Hand-over note: visit to a chain of pet and garden shops

The customer wants a wooden dog kennel for small dogs of up to 18 kg. It is sold flat-packed and stands outdoors all year. They expect 10,000 a year.

**The dog**
- Doorway at least 190 mm wide and 270 mm high.
- Clear lying area at least 620 x 400 mm.
- At least 350 mm of closed front wall beside the doorway, so the dog can lie out of the draught.
- The floor must carry the whole dog landing on one paw, with half as much again in reserve.

**The site**
- Shut, no more than 950 mm wide, 650 mm deep and 650 mm high. Many kennels will stand under a window.
- It gets rain, and the timber will swell and shrink. Rain must run off away from the door.
- At least 60 mm of air under the frame.
- Paving is uneven: each corner needs at least 10 mm of levelling.

**The owner**
- Cleans it weekly. The whole floor must be reachable with both hands free, and the floor must come out.
- Opening and closing take one hand and no more than 30 N.
- Two adults put it together with a screwdriver and a spanner.

**Shipping and price**
- One carton, no larger than 950 x 680 x 250 mm.
- Assembled mass no more than 16 kg.
- Factory cost aim: 45 euros. The buyer compares us with plain softwood kennels.

**Our works**
We are a joinery works for garden furniture. The crosscut saw cannot hold pieces shorter than 70 mm. We have no metal shop, so metal parts come from outside.

---

Sizes are in mm.

**What the dog, the rain and the owner load**

1. *Floor load.* 18 kg is 177 N at rest. A dog that hops in may drop 100, and its leg gives about 50, so I take 1 + 100 / 50 = 3 times its weight: 530 N, and 800 N with the reserve, on the middle of one slat.
2. *Damp.* I allow for 8 points of moisture change. At about 0.3 % a point, a board grows 2.4 % across the grain.
3. *Roof.* It will weigh about 45 N, so how it opens decides the layout.

**Reaching the whole floor**

4. *A roof hinged at the rear.* A lift-off roof puts all 45 N in the hands, over the 30 N limit, and needs somewhere to lie. Hinged, with its centre of gravity about 275 from the hinge and the hand at 567, it takes 45 x 275 / 567 = 22 N. The deck is 9 plywood. An 18 deck would add 2.5 kg and take the lift to about 33 N.
5. *A fall of 8° to the rear.* This carries rain away from the door. 12° would drain faster but take another 35 off the rear headroom.
6. *Two folding stays that click.* The roof turns 90° and leans 8° past upright. A strap could hold it there, but the roof's own weight resists a forward push with only about 2.1 N m, or 4 N at the edge. That is too little above someone's hands. Gas struts would hold it, but work against the cost aim.
7. *A knee that stops 12° short of straight.* The arms are 136 between pivots, so the knee stands 136 x sin 6° = 14.2 off the stay's line. A pull on the roof's edge can then fold both knees. A straight stay would be at dead centre, and the owner would have to reach in to each knee. A bent tab on the lower arm is the stop. A spring presses two 4 mm balls into seats to hold it.
8. *The stay's anchor.* A roof swung open hard may jerk each stay with an estimated 100 to 190 N. The wall bracket is screwed to a 20 thick block on the gable board. That board is glued to the one below, the only glued seam between wall boards.

**Walls that move with the weather**

9. *Horizontal pine boards, 12 thick, at a pitch of 66.* Boards 18 thick would add about 2.4 kg and pass the mass limit by 0.7 kg. At 10 thick, the lips beside the 3.4 slot would fall from 2.8 to 1.8.
10. *Room in the joints.* Except under the glued gables, shoulders stop 1.8 short of the next board, or 2.8 % of the width, against 2.4 % expected. Tongues point up so that the joints drain. At the front and rear, board ends lie dry in grooves 6 deep, with 0.5 of end play.
11. *Doorway 163 right of the middle.* This leaves 405 from the left corner batten to the opening. A central door would leave 242 and fail the draught target. The boards on the right are only 59 long. The saw cannot hold them, so they are parted on the router from the same moulding.
12. *Posts as legs.* Posts of 35 x 30 run down past the rails and keep the frame 64 off the ground. Polypropylene caps hold the leg ends 6.8 above their drained floors, and each cap holds an M8 nut for a levelling glide.

**A floor that lifts out past the stays**

13. *Three loose panels.* A single floor 697.5 wide could not rise level between the stays' knees, which leave 658. The middle panel has a finger hole and comes out first.
14. *Slats 16 thick over a clear 408.* In the middle, 800 N gives 800 x 408 / 4 = 81,600 N mm. That is 30 MPa in a 64.5 wide slat and 38 MPa in the 51 wide edge slats, against about 40 for pine. At 10 thick, they would see 76 and 96.
15. *Load path.* Slats press on cleats, cleats on ledges, and ledges are screwed to the rails. No staple carries the dog. A ledge 20 high sees 800 x 210 / 4 / 1,333 = 32 MPa between screws; at 15 high it would see 56. The rails are 46 high, to cover slat, cleat and ledge, and see about 22 MPa.

**Keeping water out of the roof**

16. *Felt wrapped round all four edges.* The deck's edges are rounded to R4 to back the folds. Pine trims lie over the felted edge on three sides, and the rear stays open for run-off. Screws come up through beads below and end inside the trim's 12 lip.
17. *Nothing through the exposed felt.* Hinges use M3 screws in T-nuts set flush under it. The stay screws reach 11 into the wood, which would pierce a 9 deck, so a 6 plywood pad lies under each roof bracket.

**Flat in the carton, square on the patio**

18. *Four wall panels, a roof and three floor panels.* Stacked, they come to about 216 high. Two M6 x 60 bolts at each corner clamp post (30), batten (22), washer and nut: 58.8 in all.

**Making 10,000 a year**

- *Wall boards:* one moulded profile in a few heights, crosscut; the gables have a slot 0.5 deeper and are also sawn to the slope. Only the short boards and the door head board go on the router.
- *Posts, rails, battens, blocks, slats:* planed pine, sawn, and drilled in jigs where they have holes. The posts' grooves are routed. Dowels are 8, a third of the 24 front rail.
- *Arch:* routed, grain along the span.
- *Deck:* routed plywood, rounded over from both faces.
- *Stays:* made outside and nickel-plated. The arms (S355) and brackets (DC01) are stamped in progressive dies; the knee cup (DC01) is blanked and drawn.
- *Foot caps:* moulded with draft and a drain in each pocket.
- *Bought:* hinges, glides, dowels, balls, washers and fasteners.

**Order of assembly**

Factory:
1. Build the front: rail, posts, jambs, boards held at their pitch and skew-nailed, then arch, badge and ledge.
2. Build the rear likewise, with hinge rail, inner rail and ledge.
3. Dowel each side sill between two battens, set the boards against them, glue the gable down, nail the boards on and fix the stay block.
4. Fit T-nuts, pads and hinges to the deck, wrap the felt, then fit trims and beads.
5. Staple the floor panels. Grease and stake the stays.

Owner:
1. Bolt both sides to the rear, then add the front.
2. Fit the feet.
3. Stand the roof on the hinge rail and screw it down while a helper steadies it.
4. Screw on the stays, lay in the floor and level the feet.

**Check against the brief**

The brief's limits are in brackets.

- *Shut size:* met, 850 x 590 x 577, or 592 high with the feet out 15 (950 x 650 x 650).
- *Carton:* met, about 850 x 592 x 216 of panels, with hardware in the hollows (950 x 680 x 250).
- *Mass:* met, 14.3 kg (16), before the changes below.
- *Doorway:* met, 218 wide, 303 high at the jambs and 333 at the crown (190 x 270).
- *Lying area:* met, 702 x 448 between battens and rails (620 x 400).
- *Wall beside the door:* met, 405 (350).
- *Floor load:* not shown. A landing of 800 N, reserve included, puts 38 MPa in the edge slats, 30 in the others, 32 in the ledges and 22 in the rails, against about 40. The landing force is an estimate, so the edge slats, with only 6 % in hand, must be thickened: at 18 they would see 30. One ledge screw may take nearly all 800 N; its strength has to be worked out. The ledge screws and the shock of a landing are to be tested, first on the edge slats.
- *Air under the frame:* met, 64 (60).
- *Levelling:* met, 15 (10).
- *Opening force:* 22 N at the start (30) is met; the click at the end is to be tested.
- *Closing force:* estimated at 12 to 18 N (30) without the damper, then up to 22 N to lower the roof gently; to be tested with it and with the firmer hold named next, which will raise the push.
- *Both hands free, floor out:* the panels lift out, but the stays' hold is not shown. A push of 12 N at the edge may fold them, and so may a wind of about 9 m/s (12 x 567 / 271 / 0.50 m² = 50 Pa), above the owner's hands. A firmer hold has to be worked out and tested.
- *Rain and swelling:* to be tested. For a life outdoors, the preservative and the plywood's glue class are still to be settled.
- *Home assembly:* to be tested with two people.
- *10,000 a year:* not shown without machine times.
- *Cost:* not costed; the 45 euros must be checked before release. Pine, the shared board profile and stamped stays serve it; the thick floor adds to it, as will the damper, the catch and whatever keeps the kennel down.

Weak spots, all still open:
- 8° is a shallow fall for felt, and must steepen if water stands on it in the rain test.
- Headroom is 434 at the front and 372 ahead of the hinge rail. The inner rail hangs to 314 above the floor at the rear wall, and the folded stays to about 214 beside the side walls. The buyer has to be asked if this suits the dogs.
- The open roof needs about 110 behind the rear posts; whether sites under a window allow that is a question for the buyer.
- Nothing damps the roof, so it can drop on fingers. It needs a damper that brakes only the fall, so that it sinks slowly from any angle, set between wall and roof because the stays' knees turn least just as the roof shuts; its size, its price beside that of gas struts, and the closing force with it have to be worked out.
- There is no latch. An uplift of 45 N / 0.50 m² = 90 Pa would raise the roof. A wind of about 12 m/s can do that, so holding the roof down outdoors is missed: the front needs a catch that holds against wind and that the lifting hand can open. Once held, the roof can lift the whole empty kennel at 140 N / 0.50 m² = 280 Pa, a wind of about 21 m/s. The catch's strength, its place behind the front trim and a way to keep the kennel down have to be worked out.
- The knees need their grease; run dry, the balls may lock in their seats, whose size has to be reworked along with the hold.
- The arms are unhardened and will wear at the seats, which need hardening. The plain corner nuts may need retightening, and must give way to self-locking ones that suit the bolts' length.

**A roof that can fall or blow open**

The model that follows still has the undamped roof without a catch, and nothing keeps the empty kennel down in a gale. Its release waits for all three changes: damper, catch and a way to keep the kennel down. It also waits for the other points left open above.

design.py (build123d, millimetres) builds the pieces and their assembly, and ends with product, the parts list, where each made piece names the folder of its shop programs. Part 1 of 2:

FILE: design.py
"""Flat-pack wooden dog kennel with a felted roof that lifts on two folding stays."""
from math import asin, cos, degrees, radians, sin, sqrt, tan

from build123d import *


LEFT, RIGHT, FRONT, REAR = -1, 1, -1, 1
SIDES, ENDS = (LEFT, RIGHT), (FRONT, REAR)
ON_FLOOR, HANGING = (Align.CENTER, Align.CENTER, Align.MIN), (Align.CENTER, Align.CENTER, Align.MAX)
UPRIGHT = (Align.CENTER, Align.MIN)

# Frame
WIDTH, DEPTH, HEIGHT, SLOPE = 770, 490, 547, 8
POST_W, POST_D, ARRIS, SMALL_ARRIS = 35, 30, 1.5, 1
SPAN = WIDTH - 2 * POST_W
SILL_Z, RAIL_H, RAIL_D = 110, 46, {FRONT: 24, REAR: 18}
GROOVE_W, GROOVE_D, GROOVE_R, END_PLAY = 12.4, 6, 4, 0.5
DOWEL_D, DOWEL_L, DOWEL_HOLE, DOWEL_PITCH = 8, 35, 19, 14
BATTEN = 22
BOLT_Z = {FRONT: (160, 440), REAR: (160, 410)}
BOLT_D, BOLT_HEAD, BOLT_SINK = 6, 11.3, 12.6  # ISO 7046 M6 in an ISO 15065 countersink
BOLT_L, BOLT_HOLE, WASHER_T = 60, 6.6, 1.6
PILOT, CLEARANCE = {3: 2, 3.5: 2.4}, {3: 3.2, 3.5: 3.8}  # drills for wood screws

# Wall boards
BOARD_T, COURSE, RECESS, EASE, EASE_H = 12, 66, 6, 3, 14
SEAMS = [140 + COURSE * i for i in range(6)]
TONGUE_T, TONGUE_H, SLOT_W, SWELL = 3, 6, 3.4, 1.8  # each board has room to swell by 2.8 %
GABLE_Z, GABLE_SLOT = SEAMS[-1] - SWELL, TONGUE_H + END_PLAY  # the gable is driven home on the shoulders of the board below
TONGUE_Y, WALL_Y = (EASE + BOARD_T) / 2, RECESS + BOARD_T / 2
ENTRY = GROOVE_D - END_PLAY
WALL_L, SIDE_L, SIDE_Z = SPAN + 2 * ENTRY, DEPTH - 2 * POST_D, 95
BATTEN_X, BATTEN_Y = WIDTH / 2 - BOARD_T - BATTEN / 2, (SIDE_L - BATTEN) / 2
# The boards lie against the stops of a fixture, at their pitch, and are nailed to the uprights without glue
NAIL_L, NAIL_DROPS, TOP_NAILS = 30, (16, 38), (20, 50)  # under each seam, and over the last
SKEW, SKEW_IN, SKEW_SINK = 25, 8, 1.5  # board ends in grooves are skew-nailed from inside

# Doorway
DOOR_X, DOOR_W, DOOR_RISE, JAMB_W, JAMB_H = 163, 218, 30, 30, 303
ARCH_END, ARCH_H, NOTCH_R = 16, 57, 4
NOTCH_W, SPRING_Z = DOOR_W + 2 * (JAMB_W - ENTRY), SILL_Z + JAMB_H
SOFFIT_R = (DOOR_W**2 / 4 + DOOR_RISE**2) / (2 * DOOR_RISE)
JAMB_DOWEL_X = (DOOR_W + JAMB_W - GROOVE_D) / 2
LONG_L, SHORT_L = ((WALL_L - NOTCH_W) / 2 + s * DOOR_X for s in (1, -1))
ARCH_STAPLES = [(-85, 26), (0, 42), (85, 26)]
BADGE_X, BADGE_OVAL, BADGE_EARS, BADGE_T, BADGE_PINS, BADGE_HOLE = -261, (32, 19), (42, 8), 0.8, 35, 1.6

# Floor
SLAT_PITCH, SLAT_GAP = 66, 1.5
SLAT_T, SLAT_W, EDGE_SLAT_W = 16, SLAT_PITCH - SLAT_GAP, 51  # three loose panels of 4, 3 and 4 slats
SLAT_L, FLOOR_Y = DEPTH - sum(RAIL_D.values()) - 2, (DEPTH + RAIL_D[FRONT] - RAIL_D[REAR]) / 2
FINGER_D, FINGER_IN = 22, 60  # the middle panel is lifted by a finger hole
CLEAT_W, CLEAT_T, FLOOR_STAPLES = 24, 10, (-15, 15)  # the cleats lie under the slats' ends, on the ledges
LONG_CLEAT_L, SHORT_CLEAT_L, CLEAT_Y = 3 * SLAT_PITCH + EDGE_SLAT_W, 2 * SLAT_PITCH + SLAT_W, (SLAT_L - CLEAT_W) / 2
LEDGE_W, LEDGE_H, LEDGE_L, LEDGE_SCREWS = 20, 20, SPAN - 2, (-315, -105, 105, 315)
LEDGE_Z = SILL_Z - SLAT_T - CLEAT_T - LEDGE_H / 2
SIDE_SILL_L, SIDE_SILL_Z = SIDE_L - 2 * BATTEN, SILL_Z - BATTEN / 2  # a fixed strip of floor between the battens

# Feet
CAP_BASE, CAP_H, CAP_TAPER, CAP_R, GLIDE_D, GLIDE_H = (41, 36), 28, 2, 4, 30, 5
CAP_FLOOR, CAP_RIB, CAP_DRAFT, SOCKET_DRAFT, NUT_BOSS, SCREW_BOSS = 2.5, 1.5, 1, 0.6, 19, 6.5
STUD_D, STUD_L, STUD_PITCH, STUD_HOLE, NUT_AF, NUT_H = 8, 30, 1.25, 9, 13, 6.8  # M8
CAP_SCREWS, CAP_PLAY, DRAIN_D, DRAIN_PITCH = [(-12, 0), (12, 0)], 0.4, 4, (27, 22)  # the drains lie clear of the glide
LEG_Z = GLIDE_H + CAP_FLOOR + NUT_H

# Roof: its sizes run from the hinge line on the deck's underside, -y to the front
ROOF_W, ROOF_FRONT, ROOF_REAR, OPEN = 850, 567, 25, 90
TRIM_W, TRIM_DROP, TRIM_R, BEAD_W, BEAD_T = 21, 16, 10, 13, 9
DECK_T, EDGE_R, LIP_T, TRIM_GROOVE = 9, 4, 12, 2
FELT_T, FELT_R, FELT_WRAP, FELT_TUCK, FELT_RELIEF = 1.5, DECK_T / 2, 14, 8, 1  # wrapped round all four edges
BEAD_X, BEAD_Y, BEAD_Z = ROOF_W / 2 - TRIM_W - BEAD_W / 2, -ROOF_FRONT + TRIM_W + BEAD_W / 2, -FELT_T - BEAD_T / 2
DECK_W, DECK_FRONT, DECK_REAR = ROOF_W - 2 * TRIM_W - 1, -ROOF_FRONT + TRIM_W + 0.5, ROOF_REAR - FELT_T - FELT_R + EDGE_R
DECK_L, DECK_Y = DECK_REAR - DECK_FRONT, (DECK_REAR + DECK_FRONT) / 2
FELT_W, FELT_L = DECK_W - 2 * EDGE_R, DECK_L - 2 * EDGE_R
FELT_FLAPS = [  # place, length, reach under the deck
    *[(Location((0, DECK_Y + e * FELT_L / 2), 90 - 90 * e), FELT_W, reach) for e, reach in zip(ENDS, (FELT_TUCK, FELT_WRAP))],
    *[(Location((s * FELT_W / 2, DECK_Y), -90 * s), FELT_L, FELT_TUCK) for s in SIDES]]
FRONT_SCREWS, SIDE_SCREWS = (-375, -125, 125, 375), (-460, -232, -4)
BEAD_SCREWS = [(x, BEAD_Y) for x in FRONT_SCREWS] + [(s * BEAD_X, y) for s in SIDES for y in SIDE_SCREWS]

# Hinges and their rail
HINGES, HINGE_Y, KNUCKLE_R, LEAF_T = (-207, 0, 207), DEPTH + 4, 3, 1.5
OUTER_LEAF, INNER_LEAF, OUTER_SCREWS, INNER_SCREWS, LEAF_SCREW_Y = (60, 28), (32, 22), (-23, 23), (-9, 9), -15
TOP_RAIL_H, INNER_RAIL_T, INNER_RAIL_H, INNER_RAIL_SCREWS = 28, 12, 24, (-310, 0, 310)
LEAF_BOLT, LEAF_HOLE = (3, 10, 5.5, 6.3), 3.4  # ISO 7046 M3 x 10: thread, length, head, countersink
T_NUT_D, T_NUT_L, FLANGE_D, FLANGE_T, FLANGE_SEAT = 4.5, 7, 12, 1, 13  # M3 T-nuts lie flush under the felt
T_NUTS = [(h + x, LEAF_SCREW_Y) for h in HINGES for x in OUTER_SCREWS]

# Stays
BLOCK_T, BLOCK_H, BLOCK_L, BLOCK_Y = 20, 33, 120, 232
PIVOT_ALONG, PIVOT_DOWN = 67, 24  # from the block's front top edge
GABLE_SCREWS = [(24, -15), (PIVOT_ALONG, -PIVOT_DOWN)]  # the second lies under the bracket
PAD_W, PAD_L, PAD_T = 22, 76, 6
ARM_L, ARM_W, ARM_T, KNEE_R = 136, 14, 2, 12
KINK = 12  # the knee clicks against its tab this many degrees short of straight, so that a pull on the roof folds it
PLAY = 0.2  # a side, in the pivots
TAB_X, TAB_Y, TAB_W, TAB_H, TAB_R = 17, ARM_W / 2, 7, 9, 3
BRACKET_T, BRACKET_W, EAR_H, BEND_R = 2, 14, 11, 1
WALL_BRACKET_L, BRIDGE_L, BRIDGE_RISE, WALL_SCREWS = 64, 16, 6, (-26, 26)  # the bridge keeps the folding knee off the rear batten
ROOF_BRACKET_L, ROOF_BRACKET_R, ROOF_SCREWS = 72, 5, (-30, -10, 10, 30)
EAR_Y = BRACKET_W / 2 + BEND_R
PIVOT_D, KNEE_D, TAIL_D, RIVET_HEAD_H, STAKE_D, STAKE_H = 5, 6, 4, 1.5, 6, 1.2  # shoulder rivets
CUP_D, CUP_H, CUP_T, CUP_R = 22, 10, 0.8, 1.5  # the cup is packed with water-resistant lithium grease before it is riveted
BALL_D, BALL_X, SEAT_D, THRUST_D = 4, 7.5, 3, 18  # the spring in the cup clicks two balls into the lower arm
SPRING_D, SPRING_WIRE, SPRING_FREE, SPRING_COILS = 10, 1, 10.5, 2
BALL_Z = ARM_T + sqrt(BALL_D**2 - SEAT_D**2) / 2  # the knee's heights run from the lower arm's outer face
EAR_Z = 2 * (ARM_T + PLAY)
CUP_Z, SPRING_SEAT = EAR_Z + PLAY, BALL_Z + BALL_D / 2 + WASHER_T
SPRING_L = CUP_Z + CUP_H - CUP_T - SPRING_SEAT
BLOCK_X = WIDTH / 2 - BOARD_T - BLOCK_T
ARM_X = BLOCK_X - BRIDGE_RISE - BRACKET_T - PLAY
PAD_X = ARM_X - EAR_Z - BRACKET_T - EAR_Y


def wall_top(y):
    """Height of the sloping plane on which the shut roof lies."""
    return HEIGHT - y * tan(radians(SLOPE))


HINGE_Z = wall_top(HINGE_Y) - KNUCKLE_R / cos(radians(SLOPE))
TOP_RAIL_Z = HINGE_Z + KNUCKLE_R - LEAF_T - TOP_RAIL_H
INNER_RAIL_Z = TOP_RAIL_Z - INNER_RAIL_H / 2
SHUT, ROOF = (Pos(0, HINGE_Y, HINGE_Z) * Rot(-SLOPE - lift, 0, 0) * Pos(0, 0, KNUCKLE_R) for lift in (0, OPEN))
BLOCK = Pos(0, BLOCK_Y, wall_top(BLOCK_Y)) * Rot(-SLOPE, 0, 0)
WALL_PIVOT = (BLOCK * Pos(0, PIVOT_ALONG, -PIVOT_DOWN)).position
REACH = 2 * ARM_L * cos(radians(KINK / 2))  # the roof bracket sits where the locked stay ends
FROM_ROOF = (ROOF.inverse() * Pos(WALL_PIVOT)).position
PAD_Y = FROM_ROOF.Y - sqrt(REACH**2 - (FROM_ROOF.Z + PAD_T + EAR_H) ** 2)
SHUT_PIVOT, ROOF_PIVOT = ((roof * Pos(0, PAD_Y, -PAD_T - EAR_H)).position for roof in (SHUT, ROOF))
KNEE = WALL_PIVOT + (ROOF_PIVOT - WALL_PIVOT).normalized().rotate(Axis.X, -KINK / 2) * ARM_L
FOLD = 180 - KINK - 2 * degrees(asin((SHUT_PIVOT - WALL_PIVOT).length / 2 / ARM_L))


# ---- Holes

def hole(at, along, d, depth, countersink=0):
    return {"at": at, "along": along, "d": d, "depth": depth, "countersink": countersink}


def pilot(at, along, screw, depth):
    return hole(at, along, PILOT[screw], depth)


def screw_hole(at, along, screw, depth):
    return hole(at, along, CLEARANCE[screw], depth, 2 * screw)


def drill(holes):
    for h in holes:
        with Locations(Plane(h["at"], z_dir=-Vector(h["along"]))):
            if h["countersink"]:
                CounterSinkHole(h["d"] / 2, h["countersink"] / 2, h["depth"], 90)
            else:
                Hole(h["d"] / 2, h["depth"])


UP, DOWN, BACK, FORTH = (0, 0, 1), (0, 0, -1), (0, 1, 0), (0, -1, 0)
DOWEL_Z = [SILL_Z - (RAIL_H + s * DOWEL_PITCH) / 2 for s in SIDES]
TOP_DOWEL_Y, TOP_DOWEL_Z = [e * DOWEL_PITCH / 2 for e in ENDS], TOP_RAIL_Z + TOP_RAIL_H / 2


def post_holes(side, end):
    bolt_x, dowel_y = side * (BATTEN_X - (WIDTH - POST_W) / 2), end * (POST_D - RAIL_D[end]) / 2
    dowels = [(dowel_y, z) for z in DOWEL_Z] + [(y, TOP_DOWEL_Z) for y in TOP_DOWEL_Y if end == REAR]
    return [*[hole((bolt_x, end * POST_D / 2, z), (0, -end, 0), BOLT_HOLE, POST_D, BOLT_SINK) for z in BOLT_Z[end]],
            *[hole((-side * POST_W / 2, y, z), (side, 0, 0), DOWEL_D, DOWEL_HOLE) for y, z in dowels],
            *[pilot((x, y, LEG_Z), UP, 3, 18) for x, y in CAP_SCREWS],
            hole((0, 0, LEG_Z), UP, STUD_HOLE, STUD_L - NUT_H)]


def rail_holes(end):
    z = SILL_Z - RAIL_H / 2
    return [*[hole((s * SPAN / 2, 0, dz - z), (-s, 0, 0), DOWEL_D, DOWEL_HOLE) for s in SIDES for dz in DOWEL_Z],
            *[pilot((x, -end * RAIL_D[end] / 2, LEDGE_Z - z), (0, end, 0), 3.5, 15) for x in LEDGE_SCREWS],
            *[hole((DOOR_X + s * JAMB_DOWEL_X, 0, RAIL_H / 2), DOWN, DOWEL_D, DOWEL_HOLE) for s in SIDES if end == FRONT]]


def batten_holes(end):
    return [*[hole((0, -BATTEN / 2, z), BACK, BOLT_HOLE, BATTEN) for z in BOLT_Z[end]],
            hole((0, -BATTEN / 2, SIDE_SILL_Z), BACK, DOWEL_D, BATTEN)]


def gable_holes(side):
    places = [(BLOCK * Pos(0, y, z)).position for y, z in GABLE_SCREWS]
    return [pilot((side * (p.Y - DEPTH / 2), BOARD_T, p.Z - GABLE_Z), FORTH, 3, BOARD_T - 2) for p in places]


def trim_holes(places):
    return [pilot((x, TRIM_W + BEAD_W / 2, DECK_T + FELT_T), UP, 3, LIP_T - 2) for x in places]


def bead_holes(places):
    return [screw_hole((x, 0, -BEAD_T / 2), UP, 3, BEAD_T) for x in places]


SIDE_BEAD_L = ROOF_REAR - BEAD_Y - BEAD_W / 2
SIDE_BEAD_Y = ROOF_REAR - SIDE_BEAD_L / 2
JAMB_HOLES = [hole((-GROOVE_D / 2, 0, 0), UP, DOWEL_D, DOWEL_HOLE)]
LEDGE_HOLES = [screw_hole((x, LEDGE_W / 2, 0), FORTH, 3.5, LEDGE_W) for x in LEDGE_SCREWS]
SIDE_SILL_HOLES = [hole((s * SIDE_SILL_L / 2, 0, 0), (-s, 0, 0), DOWEL_D, DOWEL_HOLE) for s in SIDES]
FINGER_HOLES = [hole((FINGER_IN - SLAT_L / 2, 0, SLAT_T / 2), DOWN, FINGER_D, SLAT_T)]
REAR_TOP_HOLES = [pilot((x, BOARD_T, INNER_RAIL_Z - SEAMS[-2]), FORTH, 3, 9) for x in INNER_RAIL_SCREWS]
INNER_RAIL_HOLES = [screw_hole((x, -INNER_RAIL_T / 2, 0), BACK, 3, INNER_RAIL_T) for x in INNER_RAIL_SCREWS]
HINGE_RAIL_HOLES = [*[pilot((h + x, HINGE_Y + LEAF_SCREW_Y - DEPTH + POST_D / 2, TOP_RAIL_H / 2), DOWN, 3, 20) for h in HINGES for x in INNER_SCREWS],
                    *[hole((s * SPAN / 2, y, 0), (-s, 0, 0), DOWEL_D, DOWEL_HOLE) for s in SIDES for y in TOP_DOWEL_Y]]
BLOCK_HOLES = [*[pilot((BLOCK_T / 2, PIVOT_ALONG + y, -PIVOT_DOWN), (-1, 0, 0), 3.5, BLOCK_T) for y in WALL_SCREWS],
               *[screw_hole((s * BLOCK_T / 2, y, z), (-s, 0, 0), 3, BLOCK_T / 2) for s in SIDES for y, z in GABLE_SCREWS]]
PAD_HOLES = [pilot((0, y, 0), DOWN, 3.5, PAD_T) for y in ROOF_SCREWS]
DECK_HOLES = [*[hole((x, y, 0), UP, CLEARANCE[3], DECK_T) for x, y in BEAD_SCREWS],
              *[hole((x, y, 0), UP, T_NUT_D, DECK_T) for x, y in T_NUTS],
              *[pilot((s * PAD_X, PAD_Y + y, 0), UP, 3.5, 6.5) for s in SIDES for y in ROOF_SCREWS]]
FLANGE_SEATS = [hole((x, y, DECK_T), DOWN, FLANGE_SEAT, FLANGE_T) for x, y in T_NUTS]
GROOVE_Z, GROOVE_TOP = SILL_Z - GROOVE_R, {FRONT: HEIGHT + POST_D / 2, REAR: TOP_RAIL_Z + GROOVE_R}


# ---- Frame

def make_bar(length, depth, height, holes=(), arris=ARRIS):
    """Planed timber along x."""
    with BuildPart() as bar:
        with BuildSketch(Plane.YZ):
            RectangleRounded(depth, height, arris) if arris else Rectangle(depth, height)
        extrude(amount=length / 2, both=True)
        drill(holes)
    return bar.part


def cut_to_roof(z):
    split(bisect_by=Plane((0, 0, z), z_dir=Vector(UP).rotate(Axis.X, -SLOPE)), keep=Keep.BOTTOM)


def post_y(end):
    return (DEPTH + end * (DEPTH - POST_D)) / 2


def make_post(side, end):
    with BuildPart() as post:
        with BuildSketch(Plane.XY.offset(LEG_Z)):
            RectangleRounded(POST_W, POST_D, ARRIS)
        extrude(amount=HEIGHT)
        cut_to_roof(wall_top(post_y(end)))
        with BuildSketch(Plane.YZ.offset(-side * POST_W / 2)):  # stopped groove for the board ends
            with Locations((end * (POST_D / 2 - WALL_Y), GROOVE_Z)):
                RectangleRounded(GROOVE_W, GROOVE_TOP[end] - GROOVE_Z, GROOVE_R, align=UPRIGHT)
        extrude(amount=side * GROOVE_D, mode=Mode.SUBTRACT)
        drill(post_holes(side, end))
    return post.part


def make_rail(end):
    return make_bar(SPAN, RAIL_D[end], RAIL_H, rail_holes(end))


def make_ledge():
    return make_bar(LEDGE_L, LEDGE_W, LEDGE_H, LEDGE_HOLES)


def make_side_sill():
    return make_bar(SIDE_SILL_L, BATTEN, BATTEN, SIDE_SILL_HOLES)


def make_inner_rail():
    return make_bar(SPAN - 2 * END_PLAY, INNER_RAIL_T, INNER_RAIL_H, INNER_RAIL_HOLES, arris=SMALL_ARRIS)


def make_hinge_rail():
    return make_bar(SPAN, POST_D, TOP_RAIL_H, HINGE_RAIL_HOLES)


def make_batten(end):
    with BuildPart() as batten:
        with BuildSketch(Plane.XY.offset(SILL_Z - BATTEN)):
            RectangleRounded(BATTEN, BATTEN, ARRIS)
        extrude(amount=HEIGHT)
        cut_to_roof(wall_top(DEPTH / 2 + end * BATTEN_Y))
        drill(batten_holes(end))
    return batten.part


def make_stay_block():
    with BuildPart() as block:
        with BuildSketch(Plane.XZ):
            RectangleRounded(BLOCK_T, BLOCK_H, ARRIS, align=(Align.CENTER, Align.MAX))
        extrude(amount=-BLOCK_L)
        drill(BLOCK_HOLES)
    return block.part


def jamb_section():
    with BuildSketch() as section:
        RectangleRounded(JAMB_W, RAIL_D[FRONT], ARRIS)
        with Locations((JAMB_W / 2, 0)):
            Rectangle(2 * GROOVE_D, GROOVE_W, mode=Mode.SUBTRACT)
    return section.sketch


def make_jamb():
    with BuildPart() as jamb:
        extrude(jamb_section(), JAMB_H)
        drill(JAMB_HOLES)
    return jamb.part


def make_arch():
    inner, outer = DOOR_W / 2, DOOR_W / 2 + JAMB_W
    with BuildPart() as arch:
        with BuildSketch():
            with BuildLine():
                ThreePointArc((-inner, 0), (0, DOOR_RISE), (inner, 0))
                ThreePointArc((-outer, ARCH_END), (0, ARCH_H), (outer, ARCH_END))
                for s in SIDES:
                    Polyline((s * inner, 0), (s * outer, 0), (s * outer, ARCH_END))
            make_face()
        extrude(amount=RECESS)
    return arch.part


# ---- Wall boards: x along the grain, y in from the weather face, z up

def board_section(height=COURSE, slot=True, tongue=True, slot_depth=TONGUE_H):
    shoulder = height - SWELL if tongue else height
    with BuildSketch() as section:
        Rectangle(BOARD_T, shoulder, align=Align.MIN)
        for edge, way in [(0, -1)] * slot + [(shoulder, 1)] * tongue:  # the face is eased toward each joint
            with BuildLine():
                TangentArc((0, edge - way * EASE_H), (EASE, edge), tangent=(0, way))
                Polyline((EASE, edge), (0, edge), (0, edge - way * EASE_H))
            make_face(mode=Mode.SUBTRACT)
        if slot:
            with Locations((TONGUE_Y, 0)):
                Rectangle(SLOT_W, slot_depth, align=UPRIGHT, mode=Mode.SUBTRACT)
        if tongue:
            with Locations((TONGUE_Y, shoulder)):
                Rectangle(TONGUE_T, TONGUE_H, align=UPRIGHT)
    return section.sketch


def make_board(length, height=COURSE, slot=True, tongue=True, holes=()):
    with BuildPart() as board:
        extrude(Plane.YZ * board_section(height, slot, tongue), length / 2, both=True)
        drill(holes)
    return board.part


BASE_H, SIDE_BASE_H = SEAMS[0] - SILL_Z, SEAMS[0] - SIDE_Z

FRONT_TOP_H, REAR_TOP_H = wall_top(RECESS + BOARD_T) - SEAMS[-1], TOP_RAIL_Z - SWELL / 2 - SEAMS[-2]
GABLE_H = wall_top(DEPTH / 2) - GABLE_Z


def make_base_board(length, height=BASE_H):
    return make_board(length, height, slot=False)


def make_front_top_board():
    return make_board(WALL_L, FRONT_TOP_H, tongue=False)


def make_rear_top_board():
    return make_board(WALL_L, REAR_TOP_H, tongue=False, holes=REAR_TOP_HOLES)


def door_notch():
    with BuildSketch() as notch:
        with Locations((DOOR_X, SPRING_Z - SEAMS[-2])):
            with Locations((0, DOOR_RISE - SOFFIT_R)):
                Circle(SOFFIT_R)
            Rectangle(NOTCH_W, 2 * DOOR_RISE, align=UPRIGHT, mode=Mode.INTERSECT)
            with Locations((0, NOTCH_R)):  # passes over the jambs' tops
                RectangleRounded(NOTCH_W, JAMB_W, NOTCH_R, align=(Align.CENTER, Align.MAX))
    return notch.sketch

def make_door_head_board():
    with BuildPart() as board:
        add(make_board(WALL_L))
        extrude(Plane.XZ * door_notch(), BOARD_T, both=True, mode=Mode.SUBTRACT)
    return board.part


def gable_section():
    return board_section(FRONT_TOP_H + SWELL, tongue=False, slot_depth=GABLE_SLOT)


def make_gable_board(side):
    with BuildPart() as board:
        extrude(Plane.YZ * gable_section(), SIDE_L / 2, both=True)
        split(bisect_by=Plane((0, 0, GABLE_H), z_dir=Vector(UP).rotate(Axis.Y, side * SLOPE)), keep=Keep.BOTTOM)
        drill(gable_holes(side))
    return board.part


# ---- Floor

def make_slat(width=SLAT_W, holes=()):
    return make_bar(SLAT_L, width, SLAT_T, holes, arris=0)


def make_edge_slat():
    return make_slat(EDGE_SLAT_W)


def make_finger_slat():
    return make_slat(holes=FINGER_HOLES)


def make_cleat(length):
    return make_bar(length, CLEAT_W, CLEAT_T, arris=SMALL_ARRIS)


# ---- Roof

def make_deck():
    with BuildPart() as deck:
        with BuildSketch():
            with Locations((0, DECK_Y)):
                Rectangle(DECK_W, DECK_L)
        extrude(amount=DECK_T)
        fillet(deck.edges().filter_by(Plane.XY), EDGE_R)  # backs the felt's folds
        drill(DECK_HOLES + FLANGE_SEATS)
    return deck.part


def felt_sheet():
    with BuildSketch() as sheet:
        with Locations((0, DECK_Y)):
            Rectangle(FELT_W, FELT_L)
    return sheet.sketch


def flap_widths(length):
    """Of a flap's fold and of its end, which is cut back to pass its neighbours under the deck."""
    return length - 2 * FELT_RELIEF, length - 2 * (FELT_RELIEF + FELT_TUCK)


def felt_flap(length, reach):
    fold, end = flap_widths(length)
    with BuildPart() as flap:
        with BuildSketch(Plane.YZ):
            with Locations((0, FELT_R)):
                Circle(FELT_R + FELT_T)
                Circle(FELT_R, mode=Mode.SUBTRACT)
            split(bisect_by=Plane.YZ)
        extrude(amount=fold / 2, both=True)
        Box(end, reach, FELT_T, align=(Align.CENTER, Align.MAX, Align.MAX))
    return flap.part


def make_felt():
    flaps = [place * felt_flap(length, reach) for place, length, reach in FELT_FLAPS]
    with BuildPart() as felt:
        extrude(Plane.XY.offset(DECK_T) * felt_sheet(), FELT_T)
        add(flaps)
    return felt.part


def trim_section():
    """From the rounded outer edge inward; the groove takes the felted edge and the lip lies over it."""
    under, top, floor = DECK_T + FELT_T, DECK_T + FELT_T + LIP_T, TRIM_W - TRIM_GROOVE
    with BuildSketch() as section:
        Polygon((0, -TRIM_DROP), (TRIM_W, -TRIM_DROP), (TRIM_W, -FELT_T), (floor, -FELT_T), (floor, under),
                (TRIM_W + BEAD_W, under), (TRIM_W + BEAD_W, top), (0, top), align=None)
        fillet(section.vertices().group_by(Axis.X)[0], TRIM_R)
    return section.sketch


def make_trim(start, end, mitres, screws):
    with BuildPart() as trim:
        extrude(Plane.YZ.offset(start) * trim_section(), end - start)
        for way in mitres:
            split(bisect_by=Plane((end if way > 0 else start, 0, 0), z_dir=(way, 1, 0)), keep=Keep.BOTTOM)
        drill(trim_holes(screws))
    return trim.part


FRONT_TRIM = (-ROOF_W / 2, ROOF_W / 2, SIDES, FRONT_SCREWS)
SIDE_TRIM = {s: (*sorted((-s * ROOF_FRONT, s * ROOF_REAR)), [-s], [s * y for y in SIDE_SCREWS]) for s in SIDES}
FRONT_BEAD = (2 * BEAD_X + BEAD_W, FRONT_SCREWS)
SIDE_BEAD = (SIDE_BEAD_L, [y - SIDE_BEAD_Y for y in SIDE_SCREWS])


def make_bead(length, screws):
    return make_bar(length, BEAD_W, BEAD_T, bead_holes(screws), arris=SMALL_ARRIS)


def make_pad():
    with BuildPart() as pad:
        Box(PAD_W, PAD_L, PAD_T, align=HANGING)
        drill(PAD_HOLES)
    return pad.part


# ---- Stays: z points into the kennel

def folded(points, thickness, radius=BEND_R):
    """Section of a bent strip, from the corners of its middle line."""
    with BuildSketch() as section:
        with BuildLine():
            FilletPolyline(*points, radius=radius + thickness / 2)
        trace(line_width=thickness)
    return section.sketch


def arm_blank():
    with BuildSketch() as blank:
        SlotCenterPoint((ARM_L / 2, 0), (0, 0), ARM_W)
        with Locations((ARM_L, 0)):
            Circle(KNEE_R)
        fillet(blank.vertices().filter_by_position(Axis.X, ARM_L / 2, ARM_L - 1), KNEE_R / 2)
        Circle(PIVOT_D / 2 + PLAY, mode=Mode.SUBTRACT)
        with Locations((ARM_L, 0)):
            Circle(KNEE_D / 2 + PLAY, mode=Mode.SUBTRACT)
    return blank.sketch


def upper_arm_flat():
    with BuildSketch() as flat:
        add(arm_blank())
        with Locations([(ARM_L + s * BALL_X, 0) for s in SIDES]):  # guides for the detent balls
            Circle((BALL_D + PLAY) / 2, mode=Mode.SUBTRACT)
    return flat.sketch


def make_upper_arm():
    with BuildPart() as arm:
        extrude(upper_arm_flat(), ARM_T)
    return arm.part


def tail_at(side):
    """The lower arm's tail, with x along the locked upper arm."""
    return Location((ARM_L, 0), -side * KINK)


def arm_tail(side, reach):
    root, far = TAB_X - ARM_T, TAB_Y + TAB_W
    corners = [(KNEE_D, -KNEE_D), (root, TAB_Y), (reach, TAB_Y), (reach, far), (root, far), (-KNEE_D, KNEE_D + ARM_T), (KNEE_D, KNEE_D)]
    with BuildSketch() as tail:
        Circle(KNEE_R)
        Polygon(*[(x, side * y) for x, y in corners[::side]], align=None)
        fillet(tail.vertices().filter_by_position(Axis.X, -KNEE_D, root + 0.1), ARM_T)
        Circle(KNEE_D / 2 + PLAY, mode=Mode.SUBTRACT)
    return tail.sketch


def lower_arm_flat(side, reach=TAB_X):
    with BuildSketch() as flat:
        add(arm_blank())
        with Locations(tail_at(side)):
            add(arm_tail(side, reach))  # carries the stop tab
            with PolarLocations(BALL_X, 2):  # the balls click into these seats
                Circle(SEAT_D / 2, mode=Mode.SUBTRACT)
    return flat.sketch


def make_lower_arm(side):
    x, z = TAB_X + TAB_R + ARM_T / 2, ARM_T / 2
    with BuildPart() as arm:
        extrude(lower_arm_flat(side), ARM_T)
        tab = folded([(TAB_X - 1, z), (x, z), (x, TAB_H)], ARM_T, TAB_R)  # stops the knee
        extrude(tail_at(side) * (Plane.XZ.offset(-side * TAB_Y) * tab), -side * TAB_W)
    return arm.part


def wall_bracket_flat(shift=0):
    with BuildSketch() as flat:
        SlotOverall(WALL_BRACKET_L + 2 * shift, BRACKET_W)
        Circle((TAIL_D + PLAY) / 2, mode=Mode.SUBTRACT)
        with Locations([(x + s * shift, 0) for s, x in zip(SIDES, WALL_SCREWS)]):
            Circle(CLEARANCE[3.5] / 2, mode=Mode.SUBTRACT)
    return flat.sketch


def make_wall_bracket():
    z = BRACKET_T / 2
    half = [(BRIDGE_L / 2, z + BRIDGE_RISE), (BRIDGE_L / 2 + BRIDGE_RISE, z), (WALL_BRACKET_L, z)]
    with BuildPart() as bracket:
        extrude(Plane.XZ * folded([(-x, h) for x, h in half[::-1]] + half, BRACKET_T), BRACKET_W, both=True)
        extrude(wall_bracket_flat(), BRIDGE_RISE + BRACKET_T, mode=Mode.INTERSECT)
    return bracket.part


def roof_bracket_plate():
    with BuildSketch() as plate:
        RectangleRounded(ROOF_BRACKET_L, BRACKET_W, ROOF_BRACKET_R)
        with Locations([(x, 0) for x in ROOF_SCREWS]):
            Circle(CLEARANCE[3.5] / 2, mode=Mode.SUBTRACT)
    return plate.sketch


def make_roof_bracket():
    y, z = EAR_Y + BRACKET_T / 2, BRACKET_T / 2
    with BuildPart() as bracket:
        extrude(roof_bracket_plate(), BRACKET_T)
        extrude(Plane.YZ * folded([(BRACKET_W / 4, z), (y, z), (y, EAR_H)], BRACKET_T), BRACKET_W / 2, both=True)
        with Locations(Plane((0, y, EAR_H), z_dir=BACK)):
            Cylinder(BRACKET_W / 2, BRACKET_T)
            Hole((TAIL_D + PLAY) / 2, BRACKET_T)
    return bracket.part


def cup_form(inset=0):
    """The cup's outside, or its inside one wall further in."""
    with BuildPart() as form:
        Cylinder(CUP_D / 2 - inset, CUP_H - inset, align=ON_FLOOR)
        fillet(form.edges().sort_by(Axis.Z)[-1], CUP_R + CUP_T - inset)
    return form.part


def make_knee_cup():
    with BuildPart() as cup:
        add(cup_form())
        add(cup_form(CUP_T), mode=Mode.SUBTRACT)
        Hole((TAIL_D + PLAY) / 2)
    return cup.part


PIVOT_RIVET = (PIVOT_D, ARM_T + 2 * PLAY, BRACKET_T)  # shoulder diameter, shoulder length, sheet
KNEE_RIVET = (KNEE_D, CUP_Z + CUP_H - CUP_T + PLAY, CUP_T)


def rivet_section(d, shoulder, sheet, staked=True):
    head, end = 0.8 * d, shoulder + sheet
    tail = [(TAIL_D / 2, end), (STAKE_D / 2, end), (STAKE_D / 2, end + STAKE_H), (0, end + STAKE_H)]
    if not staked:
        tail = [(r, end + STAKE_H * (STAKE_D / TAIL_D) ** 2) for r in (TAIL_D / 2, 0)]
    with BuildSketch() as section:
        Polygon((0, -RIVET_HEAD_H), (head, -RIVET_HEAD_H), (head, 0), (d / 2, 0), (d / 2, shoulder),
                (TAIL_D / 2, shoulder), *tail, align=None)
        rows = section.vertices().group_by(Axis.Y)
        fillet([row.sort_by(Axis.X)[-1] for row in (rows[0], rows[-1])], 0.6)
    return section.sketch


def make_rivet(d, shoulder, sheet, staked=True):
    with BuildPart() as rivet:
        revolve(Plane.XZ * rivet_section(d, shoulder, sheet, staked), Axis.Z)
    return rivet.part


def make_ring(outside, bore, length):
    with BuildPart() as ring:
        Cylinder(outside / 2, length, align=ON_FLOOR)
        Hole(bore / 2)
    return ring.part


def make_knee_spring():  # the coils are drawn as a sleeve
    return make_ring(SPRING_D, SPRING_D - 2 * SPRING_WIRE, SPRING_L)


# ---- Foot cap and badge

def make_foot_cap():
    with BuildPart() as cap:
        with BuildSketch():
            RectangleRounded(*CAP_BASE, CAP_R)
        extrude(amount=CAP_H, taper=CAP_TAPER)
        with BuildSketch(Plane.XY.offset(CAP_FLOOR)):
            RectangleRounded(POST_W + CAP_PLAY, POST_D + CAP_PLAY, ARRIS)
        extrude(amount=CAP_H, taper=-SOCKET_DRAFT, mode=Mode.SUBTRACT)
        fillet(cap.faces().filter_by(Plane.XY).sort_by(Axis.Z)[1].edges(), 1)
        with BuildSketch(Plane.XY.offset(CAP_FLOOR)):  # the leg stands on these ribs and bosses
            Circle(NUT_BOSS / 2)
            Rectangle(POST_W + 2, CAP_RIB)
            Rectangle(CAP_RIB, POST_D + 2)
            with Locations(CAP_SCREWS):
                Circle(SCREW_BOSS / 2)
        extrude(amount=NUT_H, taper=CAP_DRAFT)
        with BuildSketch(Plane.XY.offset(CAP_FLOOR)):  # pocket for an ISO 4032 M8 nut
            RegularPolygon((NUT_AF + CAP_PLAY) / 2, 6, major_radius=False)
        extrude(amount=NUT_H, taper=-CAP_DRAFT, mode=Mode.SUBTRACT)
        with BuildSketch():
            Circle(STUD_HOLE / 2)
            with GridLocations(*DRAIN_PITCH, 2, 2):  # a drain in each pocket
                Circle(DRAIN_D / 2)
            with Locations(CAP_SCREWS):
                Circle(CLEARANCE[3] / 2)
        extrude(amount=CAP_FLOOR + NUT_H, taper=-CAP_DRAFT, mode=Mode.SUBTRACT)
        drill([screw_hole((x, y, 0), UP, 3, CAP_FLOOR) for x, y in CAP_SCREWS])
    return cap.part


def badge_flat():
    with BuildSketch() as flat:
        Ellipse(BADGE_OVAL[0] / 2, BADGE_OVAL[1] / 2)
        SlotOverall(*BADGE_EARS)
        fillet(flat.vertices().filter_by(lambda v: 1 < abs(v.X) < BADGE_OVAL[0] / 2), 2)
        with GridLocations(BADGE_PINS, 0, 2, 1):
            Circle(BADGE_HOLE / 2, mode=Mode.SUBTRACT)
    return flat.sketch


def make_badge():
    with BuildPart() as badge:
        extrude(badge_flat(), BADGE_T)
    return badge.part


# ---- Bought parts: fasteners point to -z from the face that they bear on

def make_screw(d, length, head_d=0, sink=0, pan=False):
    """A wood screw or, with the sizes of its head and countersink, a machine screw."""
    r, top = d / 2, 0.65 * d if pan else 0
    tip = [(0, -length), (0.1, -length), (r, 1.2 * d - length)]
    head = [(r, 0), (d, 0), (d, top / 2), (0.6 * d, top)] if pan else [(r, -r), (d, 0)]
    if sink:
        tip = [(0, -length), (0.4 * d, -length), (r, 0.1 * d - length)]
        head = [(r, r - sink / 2), (head_d / 2, (head_d - sink) / 2), (head_d / 2, 0)]
    with BuildPart() as screw:
        with BuildSketch(Plane.XZ):
            Polygon(*tip, *head, (0, top), align=None)
        revolve(axis=Axis.Z)
        with Locations((0, 0, top)):  # cross recess
            for angle in (0, 90):
                Box(d, d / 5, d / 3, rotation=(0, 0, angle), align=HANGING, mode=Mode.SUBTRACT)
    return screw.part


def make_nut(d, across_flats, height):
    with BuildPart() as nut:
        with BuildSketch():
            RegularPolygon(across_flats / 2, 6, major_radius=False)
            Circle(d / 2, mode=Mode.SUBTRACT)
        extrude(amount=height)
    return nut.part


def make_t_nut():  # its prongs are left off
    with BuildPart() as nut:
        Cylinder(FLANGE_D / 2, FLANGE_T, align=HANGING)
        Cylinder(T_NUT_D / 2, T_NUT_L, align=HANGING)
        Hole(LEAF_BOLT[0] / 2)
    return nut.part


def make_nail():
    with BuildPart() as nail:
        Box(2, 1, 1, align=HANGING)
        Box(1.25, 1, NAIL_L, align=HANGING)
    return nail.part


def make_staple(length, crown=6, wire=1):
    with BuildPart() as staple:
        Box(crown, wire, length, align=HANGING)
        with Locations((0, 0, -wire)):
            Box(crown - 2 * wire, wire, length, align=HANGING, mode=Mode.SUBTRACT)
    return staple.part


def make_badge_pin():
    with BuildPart() as pin:
        Cylinder(1.6, 0.8, align=ON_FLOOR)
        fillet(pin.edges().sort_by(Axis.Z)[-1], 0.7)
        Cylinder(0.7, 12, align=HANGING)
    return pin.part


def make_dowel():  # the flutes are left off and the room for glue is taken all round
    with BuildPart() as dowel:
        Cylinder((DOWEL_D - 0.05) / 2, DOWEL_L)
        chamfer(dowel.edges().filter_by(GeomType.CIRCLE), 1)
    return dowel.part


def make_ball():
    with BuildPart() as ball:
        Sphere(BALL_D / 2)
    return ball.part


def make_glide():
    with BuildPart() as glide:
        Cylinder(GLIDE_D / 2, GLIDE_H, align=ON_FLOOR)
        fillet(glide.edges().sort_by(Axis.Z)[0], 1.5)
        Cylinder(STUD_D / 2, GLIDE_H + STUD_L, align=ON_FLOOR)
    return glide.part


def make_leaf(outer):
    """One leaf of a non-mortise hinge about the x axis: the inner leaf nests in the window of the outer, which carries the pin."""
    (width, reach), face = OUTER_LEAF if outer else INNER_LEAF, KNUCKLE_R - LEAF_T
    with BuildPart() as leaf:
        with BuildSketch(Plane.XY.offset(face)) as plate:
            Rectangle(width, reach, align=(Align.CENTER, Align.MAX))
            fillet(plate.vertices().group_by(Axis.Y)[0], LEAF_T)
        extrude(amount=LEAF_T)
        Cylinder(KNUCKLE_R, width, rotation=(0, 90, 0))
        if outer:
            with BuildSketch():
                RectangleRounded(INNER_LEAF[0] + 0.4, 2 * INNER_LEAF[1] + 1, LEAF_T)
            extrude(amount=KNUCKLE_R, both=True, mode=Mode.SUBTRACT)
            Cylinder(face - 0.1, width, rotation=(0, 90, 0))
            drill([hole((x, LEAF_SCREW_Y, face), UP, LEAF_HOLE, LEAF_T, LEAF_BOLT[-1]) for x in OUTER_SCREWS])
        else:
            Cylinder(face, width, rotation=(0, 90, 0), mode=Mode.SUBTRACT)
            drill([screw_hole((x, LEAF_SCREW_Y, KNUCKLE_R), DOWN, 3, LEAF_T) for x in INNER_SCREWS])
    return leaf.part


# ---- Places

def driven(at, along, across=None):
    """Place of a fastener that is driven along a direction."""
    return Location(Plane(at, x_dir=across, z_dir=-Vector(along)))


def wall(end, z, x=0):
    return Location((x, DEPTH / 2 + end * (DEPTH / 2 - RECESS), z), (0, 0, 90 + 90 * end))


def side_wall(side, z):
    return Location((side * WIDTH / 2, DEPTH / 2, z), (0, 0, 90 * side))


def skew_way(side, end):
    return Vector(side * cos(radians(SKEW)), end * sin(radians(SKEW)), 0)


def skew_nail(side, end, x, z):
    """Place of a nail through the back of a board into the upright whose face is at x."""
    way, back = skew_way(side, end), DEPTH / 2 + end * (DEPTH / 2 - RECESS - BOARD_T)
    return driven(Vector(x - side * SKEW_IN, back, z) + way * SKEW_SINK, way, UP)


def post_at(side, end, z=0):
    return Pos(side * (WIDTH - POST_W) / 2, post_y(end), z)


def rail_y(end, depths=0.5):
    return DEPTH / 2 + end * (DEPTH / 2 - depths * RAIL_D[end])


def link(side, start, toward, inward=0):
    """Place in a stay's plane, with x toward the next pivot."""
    return Location(Plane(start + Vector(side * (ARM_X - inward), 0, 0), x_dir=toward - start, z_dir=(-side, 0, 0)))


def knee(side, inward):
    return link(side, KNEE, ROOF_PIVOT, inward)


def wall_bracket_at(side):
    return BLOCK * Location(Plane((side * BLOCK_X, PIVOT_ALONG, -PIVOT_DOWN), x_dir=BACK, z_dir=(-side, 0, 0)))


def roof_bracket_at(side):
    return ROOF * Location(Plane((side * PAD_X, PAD_Y, -PAD_T), x_dir=(0, side, 0), z_dir=DOWN))

if __name__ == "__main__":
    corners = [(s, e) for e in ENDS for s in SIDES]
    bolts = [Pos(s * BATTEN_X, DEPTH / 2 + e * DEPTH / 2, z) * Rot(-90 * e, 0, 0) for s, e in corners for z in BOLT_Z[e]]
    clamped = Pos(0, 0, -POST_D - BATTEN) * Rot(180, 0, 0)
    hinges = [Pos(x, HINGE_Y, HINGE_Z) for x in HINGES]
    badge = Location((BADGE_X, 0, SILL_Z - RAIL_H / 2), (90, 0, 0))
    inner_rail = Pos(0, DEPTH - POST_D + INNER_RAIL_T / 2, INNER_RAIL_Z)
    ledges = [Location((0, rail_y(e, 1) - e * LEDGE_W / 2, LEDGE_Z), (0, 0, 90 + 90 * e)) for e in ENDS]

    edge_x, long_cleat_x = 5 * SLAT_PITCH - (SLAT_W - EDGE_SLAT_W) / 2, (SHORT_CLEAT_L + LONG_CLEAT_L) / 2 + SLAT_GAP
    slats, slat_z, cleat_z = [-edge_x, *[SLAT_PITCH * i for i in range(-4, 5)], edge_x], SILL_Z - SLAT_T / 2, SILL_Z - SLAT_T - CLEAT_T / 2
    courses, tops = [z - NAIL_DROPS[0] for z in SEAMS], [SEAMS[-1] + z for z in TOP_NAILS]
    side_nails = [(e, z) for e in ENDS for z in courses + [z - NAIL_DROPS[1] for z in SEAMS[1:]]] + [(FRONT, tops[0])]
    skew_nails = [*[(s, FRONT, s * SPAN / 2, z) for s in SIDES for z in courses + tops],
                  *[(s, FRONT, DOOR_X - s * (DOOR_W / 2 + JAMB_W), z) for s in SIDES for z in courses[:-1]],
                  *[(s, REAR, s * SPAN / 2, z) for s in SIDES for z in courses[:-1] + [INNER_RAIL_Z]]]

    long_board, short_board, rear_board, side_board = map(make_board, (LONG_L, SHORT_L, WALL_L, SIDE_L))
    side_base, jamb, ledge, block = make_base_board(SIDE_L, SIDE_BASE_H), make_jamb(), make_ledge(), make_stay_block()
    front_batten, rear_batten, side_bead, pad = make_batten(FRONT), make_batten(REAR), make_bead(*SIDE_BEAD), make_pad()
    slat, edge_slat, long_cleat, short_cleat = make_slat(), make_edge_slat(), make_cleat(LONG_CLEAT_L), make_cleat(SHORT_CLEAT_L)
    upper_arm, wall_bracket, roof_bracket, cup = make_upper_arm(), make_wall_bracket(), make_roof_bracket(), make_knee_cup()
    pivot_rivet, knee_rivet, spring, ball = make_rivet(*PIVOT_RIVET), make_rivet(*KNEE_RIVET), make_knee_spring(), make_ball()
    thrust, washer = (make_ring(outside, 6.4, WASHER_T) for outside in (THRUST_D, 2 * BOLT_D))
    cap, glide, foot_nut = make_foot_cap(), make_glide(), make_nut(STUD_D, NUT_AF, NUT_H)
    bolt, nut, dowel, pin = make_screw(BOLT_D, BOLT_L, BOLT_HEAD, BOLT_SINK), make_nut(BOLT_D, 10, 5.2), make_dowel(), make_badge_pin()
    outer_leaf, inner_leaf, leaf_bolt, t_nut = make_leaf(True), make_leaf(False), make_screw(*LEAF_BOLT), make_t_nut()
    screw = {length: make_screw(3, length) for length in (20, 25, 30)}
    ledge_screw, pan = make_screw(3.5, 35), {length: make_screw(3.5, length, pan=True) for length in (13, 16)}
    side_sill, nail, staple = make_side_sill(), make_nail(), {length: make_staple(length) for length in (15, 18)}

    assembly = Compound(children=[
        post_at(LEFT, FRONT) * make_post(LEFT, FRONT),  # Left front post-1
        post_at(RIGHT, FRONT) * make_post(RIGHT, FRONT),  # Right front post-1
        post_at(LEFT, REAR) * make_post(LEFT, REAR),  # Left rear post-1
        post_at(RIGHT, REAR) * make_post(RIGHT, REAR),  # Right rear post-1
        Pos(0, rail_y(FRONT), SILL_Z - RAIL_H / 2) * make_rail(FRONT),  # Front rail-1
        Pos(0, rail_y(REAR), SILL_Z - RAIL_H / 2) * make_rail(REAR),  # Rear rail-1
        *[Location((s * SPAN / 2, rail_y(e), z), (0, 90, 0)) * dowel for s, e in corners for z in DOWEL_Z],  # Dowel
        *[Pos(DOOR_X + s * JAMB_DOWEL_X, WALL_Y, SILL_Z) * dowel for s in SIDES],  # Dowel
        *[Location((s * SPAN / 2, post_y(REAR) + y, TOP_DOWEL_Z), (0, 90, 0)) * dowel for s in SIDES for y in TOP_DOWEL_Y],  # Dowel
        *[Location((s * BATTEN_X, (DEPTH + e * SIDE_SILL_L) / 2, SIDE_SILL_Z), (90, 0, 0)) * dowel for s in SIDES for e in ENDS],  # Dowel
        *[Location((DOOR_X + s * (DOOR_W + JAMB_W) / 2, WALL_Y, SILL_Z), (0, 0, 90 - 90 * s)) * jamb for s in SIDES],  # Jamb
        wall(FRONT, SILL_Z, (LONG_L - WALL_L) / 2) * make_base_board(LONG_L),  # Long base board-1
        wall(FRONT, SILL_Z, (WALL_L - SHORT_L) / 2) * make_base_board(SHORT_L),  # Short base board-1
        *[wall(FRONT, z, (LONG_L - WALL_L) / 2) * long_board for z in SEAMS[:-2]],  # Long board
        *[wall(FRONT, z, (WALL_L - SHORT_L) / 2) * short_board for z in SEAMS[:-2]],  # Short board
        wall(FRONT, SEAMS[-2]) * make_door_head_board(),  # Door head board-1
        wall(FRONT, SEAMS[-1]) * make_front_top_board(),  # Front top board-1
        Location((DOOR_X, RECESS, SPRING_Z), (90, 0, 0)) * make_arch(),  # Arch-1
        *[driven((DOOR_X + x, RECESS + BOARD_T, SPRING_Z + z), FORTH, (1, 0, 0)) * staple[15] for x, z in ARCH_STAPLES],  # Arch staple
        badge * make_badge(),  # Badge-1
        *[badge * Pos(s * BADGE_PINS / 2, 0, BADGE_T) * pin for s in SIDES],  # Badge pin
        wall(REAR, SILL_Z) * make_base_board(WALL_L),  # Rear base board-1
        *[wall(REAR, z) * rear_board for z in SEAMS[:-2]],  # Rear board
        wall(REAR, SEAMS[-2]) * make_rear_top_board(),  # Rear top board-1
        *[skew_nail(*at) * nail for at in skew_nails],  # Skew nail
        *[place * ledge for place in ledges],  # Ledge
        *[place * driven(h["at"], h["along"]) * ledge_screw for place in ledges for h in LEDGE_HOLES],  # Ledge screw
        *[Pos(s * BATTEN_X, DEPTH / 2 - BATTEN_Y) * front_batten for s in SIDES],  # Front batten
        *[Pos(s * BATTEN_X, DEPTH / 2 + BATTEN_Y) * rear_batten for s in SIDES],  # Rear batten
        *[Location((s * BATTEN_X, DEPTH / 2, SIDE_SILL_Z), (0, 0, 90)) * side_sill for s in SIDES],  # Side sill
        *[side_wall(s, SIDE_Z) * side_base for s in SIDES],  # Side base board
        *[side_wall(s, z) * side_board for s in SIDES for z in SEAMS[:-1]],  # Side board
        side_wall(LEFT, GABLE_Z) * make_gable_board(LEFT),  # Left gable board-1
        side_wall(RIGHT, GABLE_Z) * make_gable_board(RIGHT),  # Right gable board-1
        *[side_wall(s, z) * driven((s * e * BATTEN_Y, 0, 0), BACK, UP) * nail for s in SIDES for e, z in side_nails],  # Side nail
        *[BLOCK * Pos(s * (BLOCK_X + BLOCK_T / 2), 0) * block for s in SIDES],  # Stay block
        *[BLOCK * driven((s * BLOCK_X, y, z), (s, 0, 0)) * screw[30] for s in SIDES for y, z in GABLE_SCREWS],  # Gable screw
        *[place * bolt for place in bolts],  # Corner bolt
        *[place * clamped * washer for place in bolts],  # Corner washer
        *[place * clamped * Pos(0, 0, WASHER_T) * nut for place in bolts],  # Corner nut
        *[post_at(s, e, GLIDE_H) * cap for s, e in corners],  # Foot cap
        *[post_at(s, e, GLIDE_H + CAP_FLOOR) * foot_nut for s, e in corners],  # Foot nut
        *[post_at(s, e, GLIDE_H) * driven((x, y, 0), UP) * screw[25] for s, e in corners for x, y in CAP_SCREWS],  # Cap screw
        *[post_at(s, e) * glide for s, e in corners],  # Glide
        *[Location((x, FLOOR_Y, slat_z), (0, 0, 90)) * slat for x in slats[1:-1] if x],  # Slat
        Location((0, FLOOR_Y, slat_z), (0, 0, 90)) * make_finger_slat(),  # Finger slat-1
        *[Location((s * edge_x, FLOOR_Y, slat_z), (0, 0, 90)) * edge_slat for s in SIDES],  # Edge slat
        *[Pos(s * long_cleat_x, FLOOR_Y + e * CLEAT_Y, cleat_z) * long_cleat for s in SIDES for e in ENDS],  # Long cleat
        *[Pos(0, FLOOR_Y + e * CLEAT_Y, cleat_z) * short_cleat for e in ENDS],  # Short cleat
        *[driven((x + dx, FLOOR_Y + e * CLEAT_Y, cleat_z - CLEAT_T / 2), UP) * staple[18]
          for x in slats for dx in FLOOR_STAPLES for e in ENDS],  # Floor staple
        Pos(0, post_y(REAR), TOP_DOWEL_Z) * make_hinge_rail(),  # Hinge rail-1
        inner_rail * make_inner_rail(),  # Inner rail-1
        *[inner_rail * driven((x, -INNER_RAIL_T / 2, 0), BACK) * screw[20] for x in INNER_RAIL_SCREWS],  # Rail screw
        *[place * inner_leaf for place in hinges],  # Inner leaf
        *[place * Rot(-SLOPE - OPEN, 0, 0) * outer_leaf for place in hinges],  # Outer leaf
        *[place * Pos(x, LEAF_SCREW_Y, KNUCKLE_R) * screw[20] for place in hinges for x in INNER_SCREWS],  # Hinge screw
        *[ROOF * driven((x, y, -LEAF_T), UP) * leaf_bolt for x, y in T_NUTS],  # Deck screw
        *[ROOF * Pos(x, y, DECK_T) * t_nut for x, y in T_NUTS],  # Deck nut
        ROOF * make_deck(),  # Deck-1
        ROOF * make_felt(),  # Felt-1
        ROOF * Pos(0, -ROOF_FRONT) * make_trim(*FRONT_TRIM),  # Front trim-1
        ROOF * Location((-ROOF_W / 2, 0, 0), (0, 0, -90)) * make_trim(*SIDE_TRIM[LEFT]),  # Left trim-1
        ROOF * Location((ROOF_W / 2, 0, 0), (0, 0, 90)) * make_trim(*SIDE_TRIM[RIGHT]),  # Right trim-1
        ROOF * Pos(0, BEAD_Y, BEAD_Z) * make_bead(*FRONT_BEAD),  # Front bead-1
        *[ROOF * Location((s * BEAD_X, SIDE_BEAD_Y, BEAD_Z), (0, 0, 90)) * side_bead for s in SIDES],  # Side bead
        *[ROOF * driven((x, y, BEAD_Z - BEAD_T / 2), UP) * screw[30] for x, y in BEAD_SCREWS],  # Bead screw
        *[ROOF * Pos(s * PAD_X, PAD_Y) * pad for s in SIDES],  # Pad
        *[wall_bracket_at(s) * wall_bracket for s in SIDES],  # Wall bracket
        *[wall_bracket_at(s) * Pos(x, 0, BRACKET_T) * pan[16] for s in SIDES for x in WALL_SCREWS],  # Block screw
        *[roof_bracket_at(s) * roof_bracket for s in SIDES],  # Roof bracket
        *[roof_bracket_at(s) * Pos(x, 0, BRACKET_T) * pan[13] for s in SIDES for x in ROOF_SCREWS],  # Pad screw
        link(LEFT, WALL_PIVOT, KNEE) * make_lower_arm(LEFT),  # Left lower arm-1
        link(RIGHT, WALL_PIVOT, KNEE) * make_lower_arm(RIGHT),  # Right lower arm-1
        *[link(s, ROOF_PIVOT, KNEE, ARM_T + PLAY) * upper_arm for s in SIDES],  # Upper arm
        *[link(s, WALL_PIVOT, KNEE, ARM_T + PLAY) * Rot(180, 0, 0) * pivot_rivet for s in SIDES],  # Pivot rivet
        *[link(s, ROOF_PIVOT, KNEE, ARM_T) * pivot_rivet for s in SIDES],  # Pivot rivet
        *[knee(s, -PLAY) * knee_rivet for s in SIDES],  # Knee rivet
        *[knee(s, BALL_Z) * Pos(e * BALL_X, 0) * ball for s in SIDES for e in ENDS],  # Detent ball
        *[knee(s, SPRING_SEAT - WASHER_T) * thrust for s in SIDES],  # Thrust washer
        *[knee(s, SPRING_SEAT) * spring for s in SIDES],  # Knee spring
        *[knee(s, CUP_Z) * cup for s in SIDES],  # Knee cup
    ])

    PALE, DARK, STEEL = "#d6c6bd paint", "#666865 paint", "zinc steel"
    HINGE = {"bought": "non-mortise hinge 60 mm", "material": "steel", "finish": STEEL}
    NAIL = {"bought": "galvanised brad nail 18 gauge x 30", "material": "steel", "finish": STEEL}

    def made(material, finish, names, **more):
        return {n: {"folder": n.lower().replace(" ", "_"), "material": material, "finish": finish, **more} for n in names.split(", ")}

    def steel(name, **more):
        return {"bought": name, "material": "steel", "finish": STEEL, **more}

    def thread(d, pitch, start, end, male=True):
        return [{"male": male, "d": d, "pitch": pitch, "from": [0, 0, start], "to": [0, 0, end]}]

    def some(name, first, count=1):
        return [f"{name}-{i}" for i in range(first, first + count)]

    def put(copies, way=UP, travel=40):
        return {"put": copies, "from": list(way), "travel": travel}

    def singly(copies, way=UP, travel=40):
        return [put([copy], way, travel) for copy in copies]
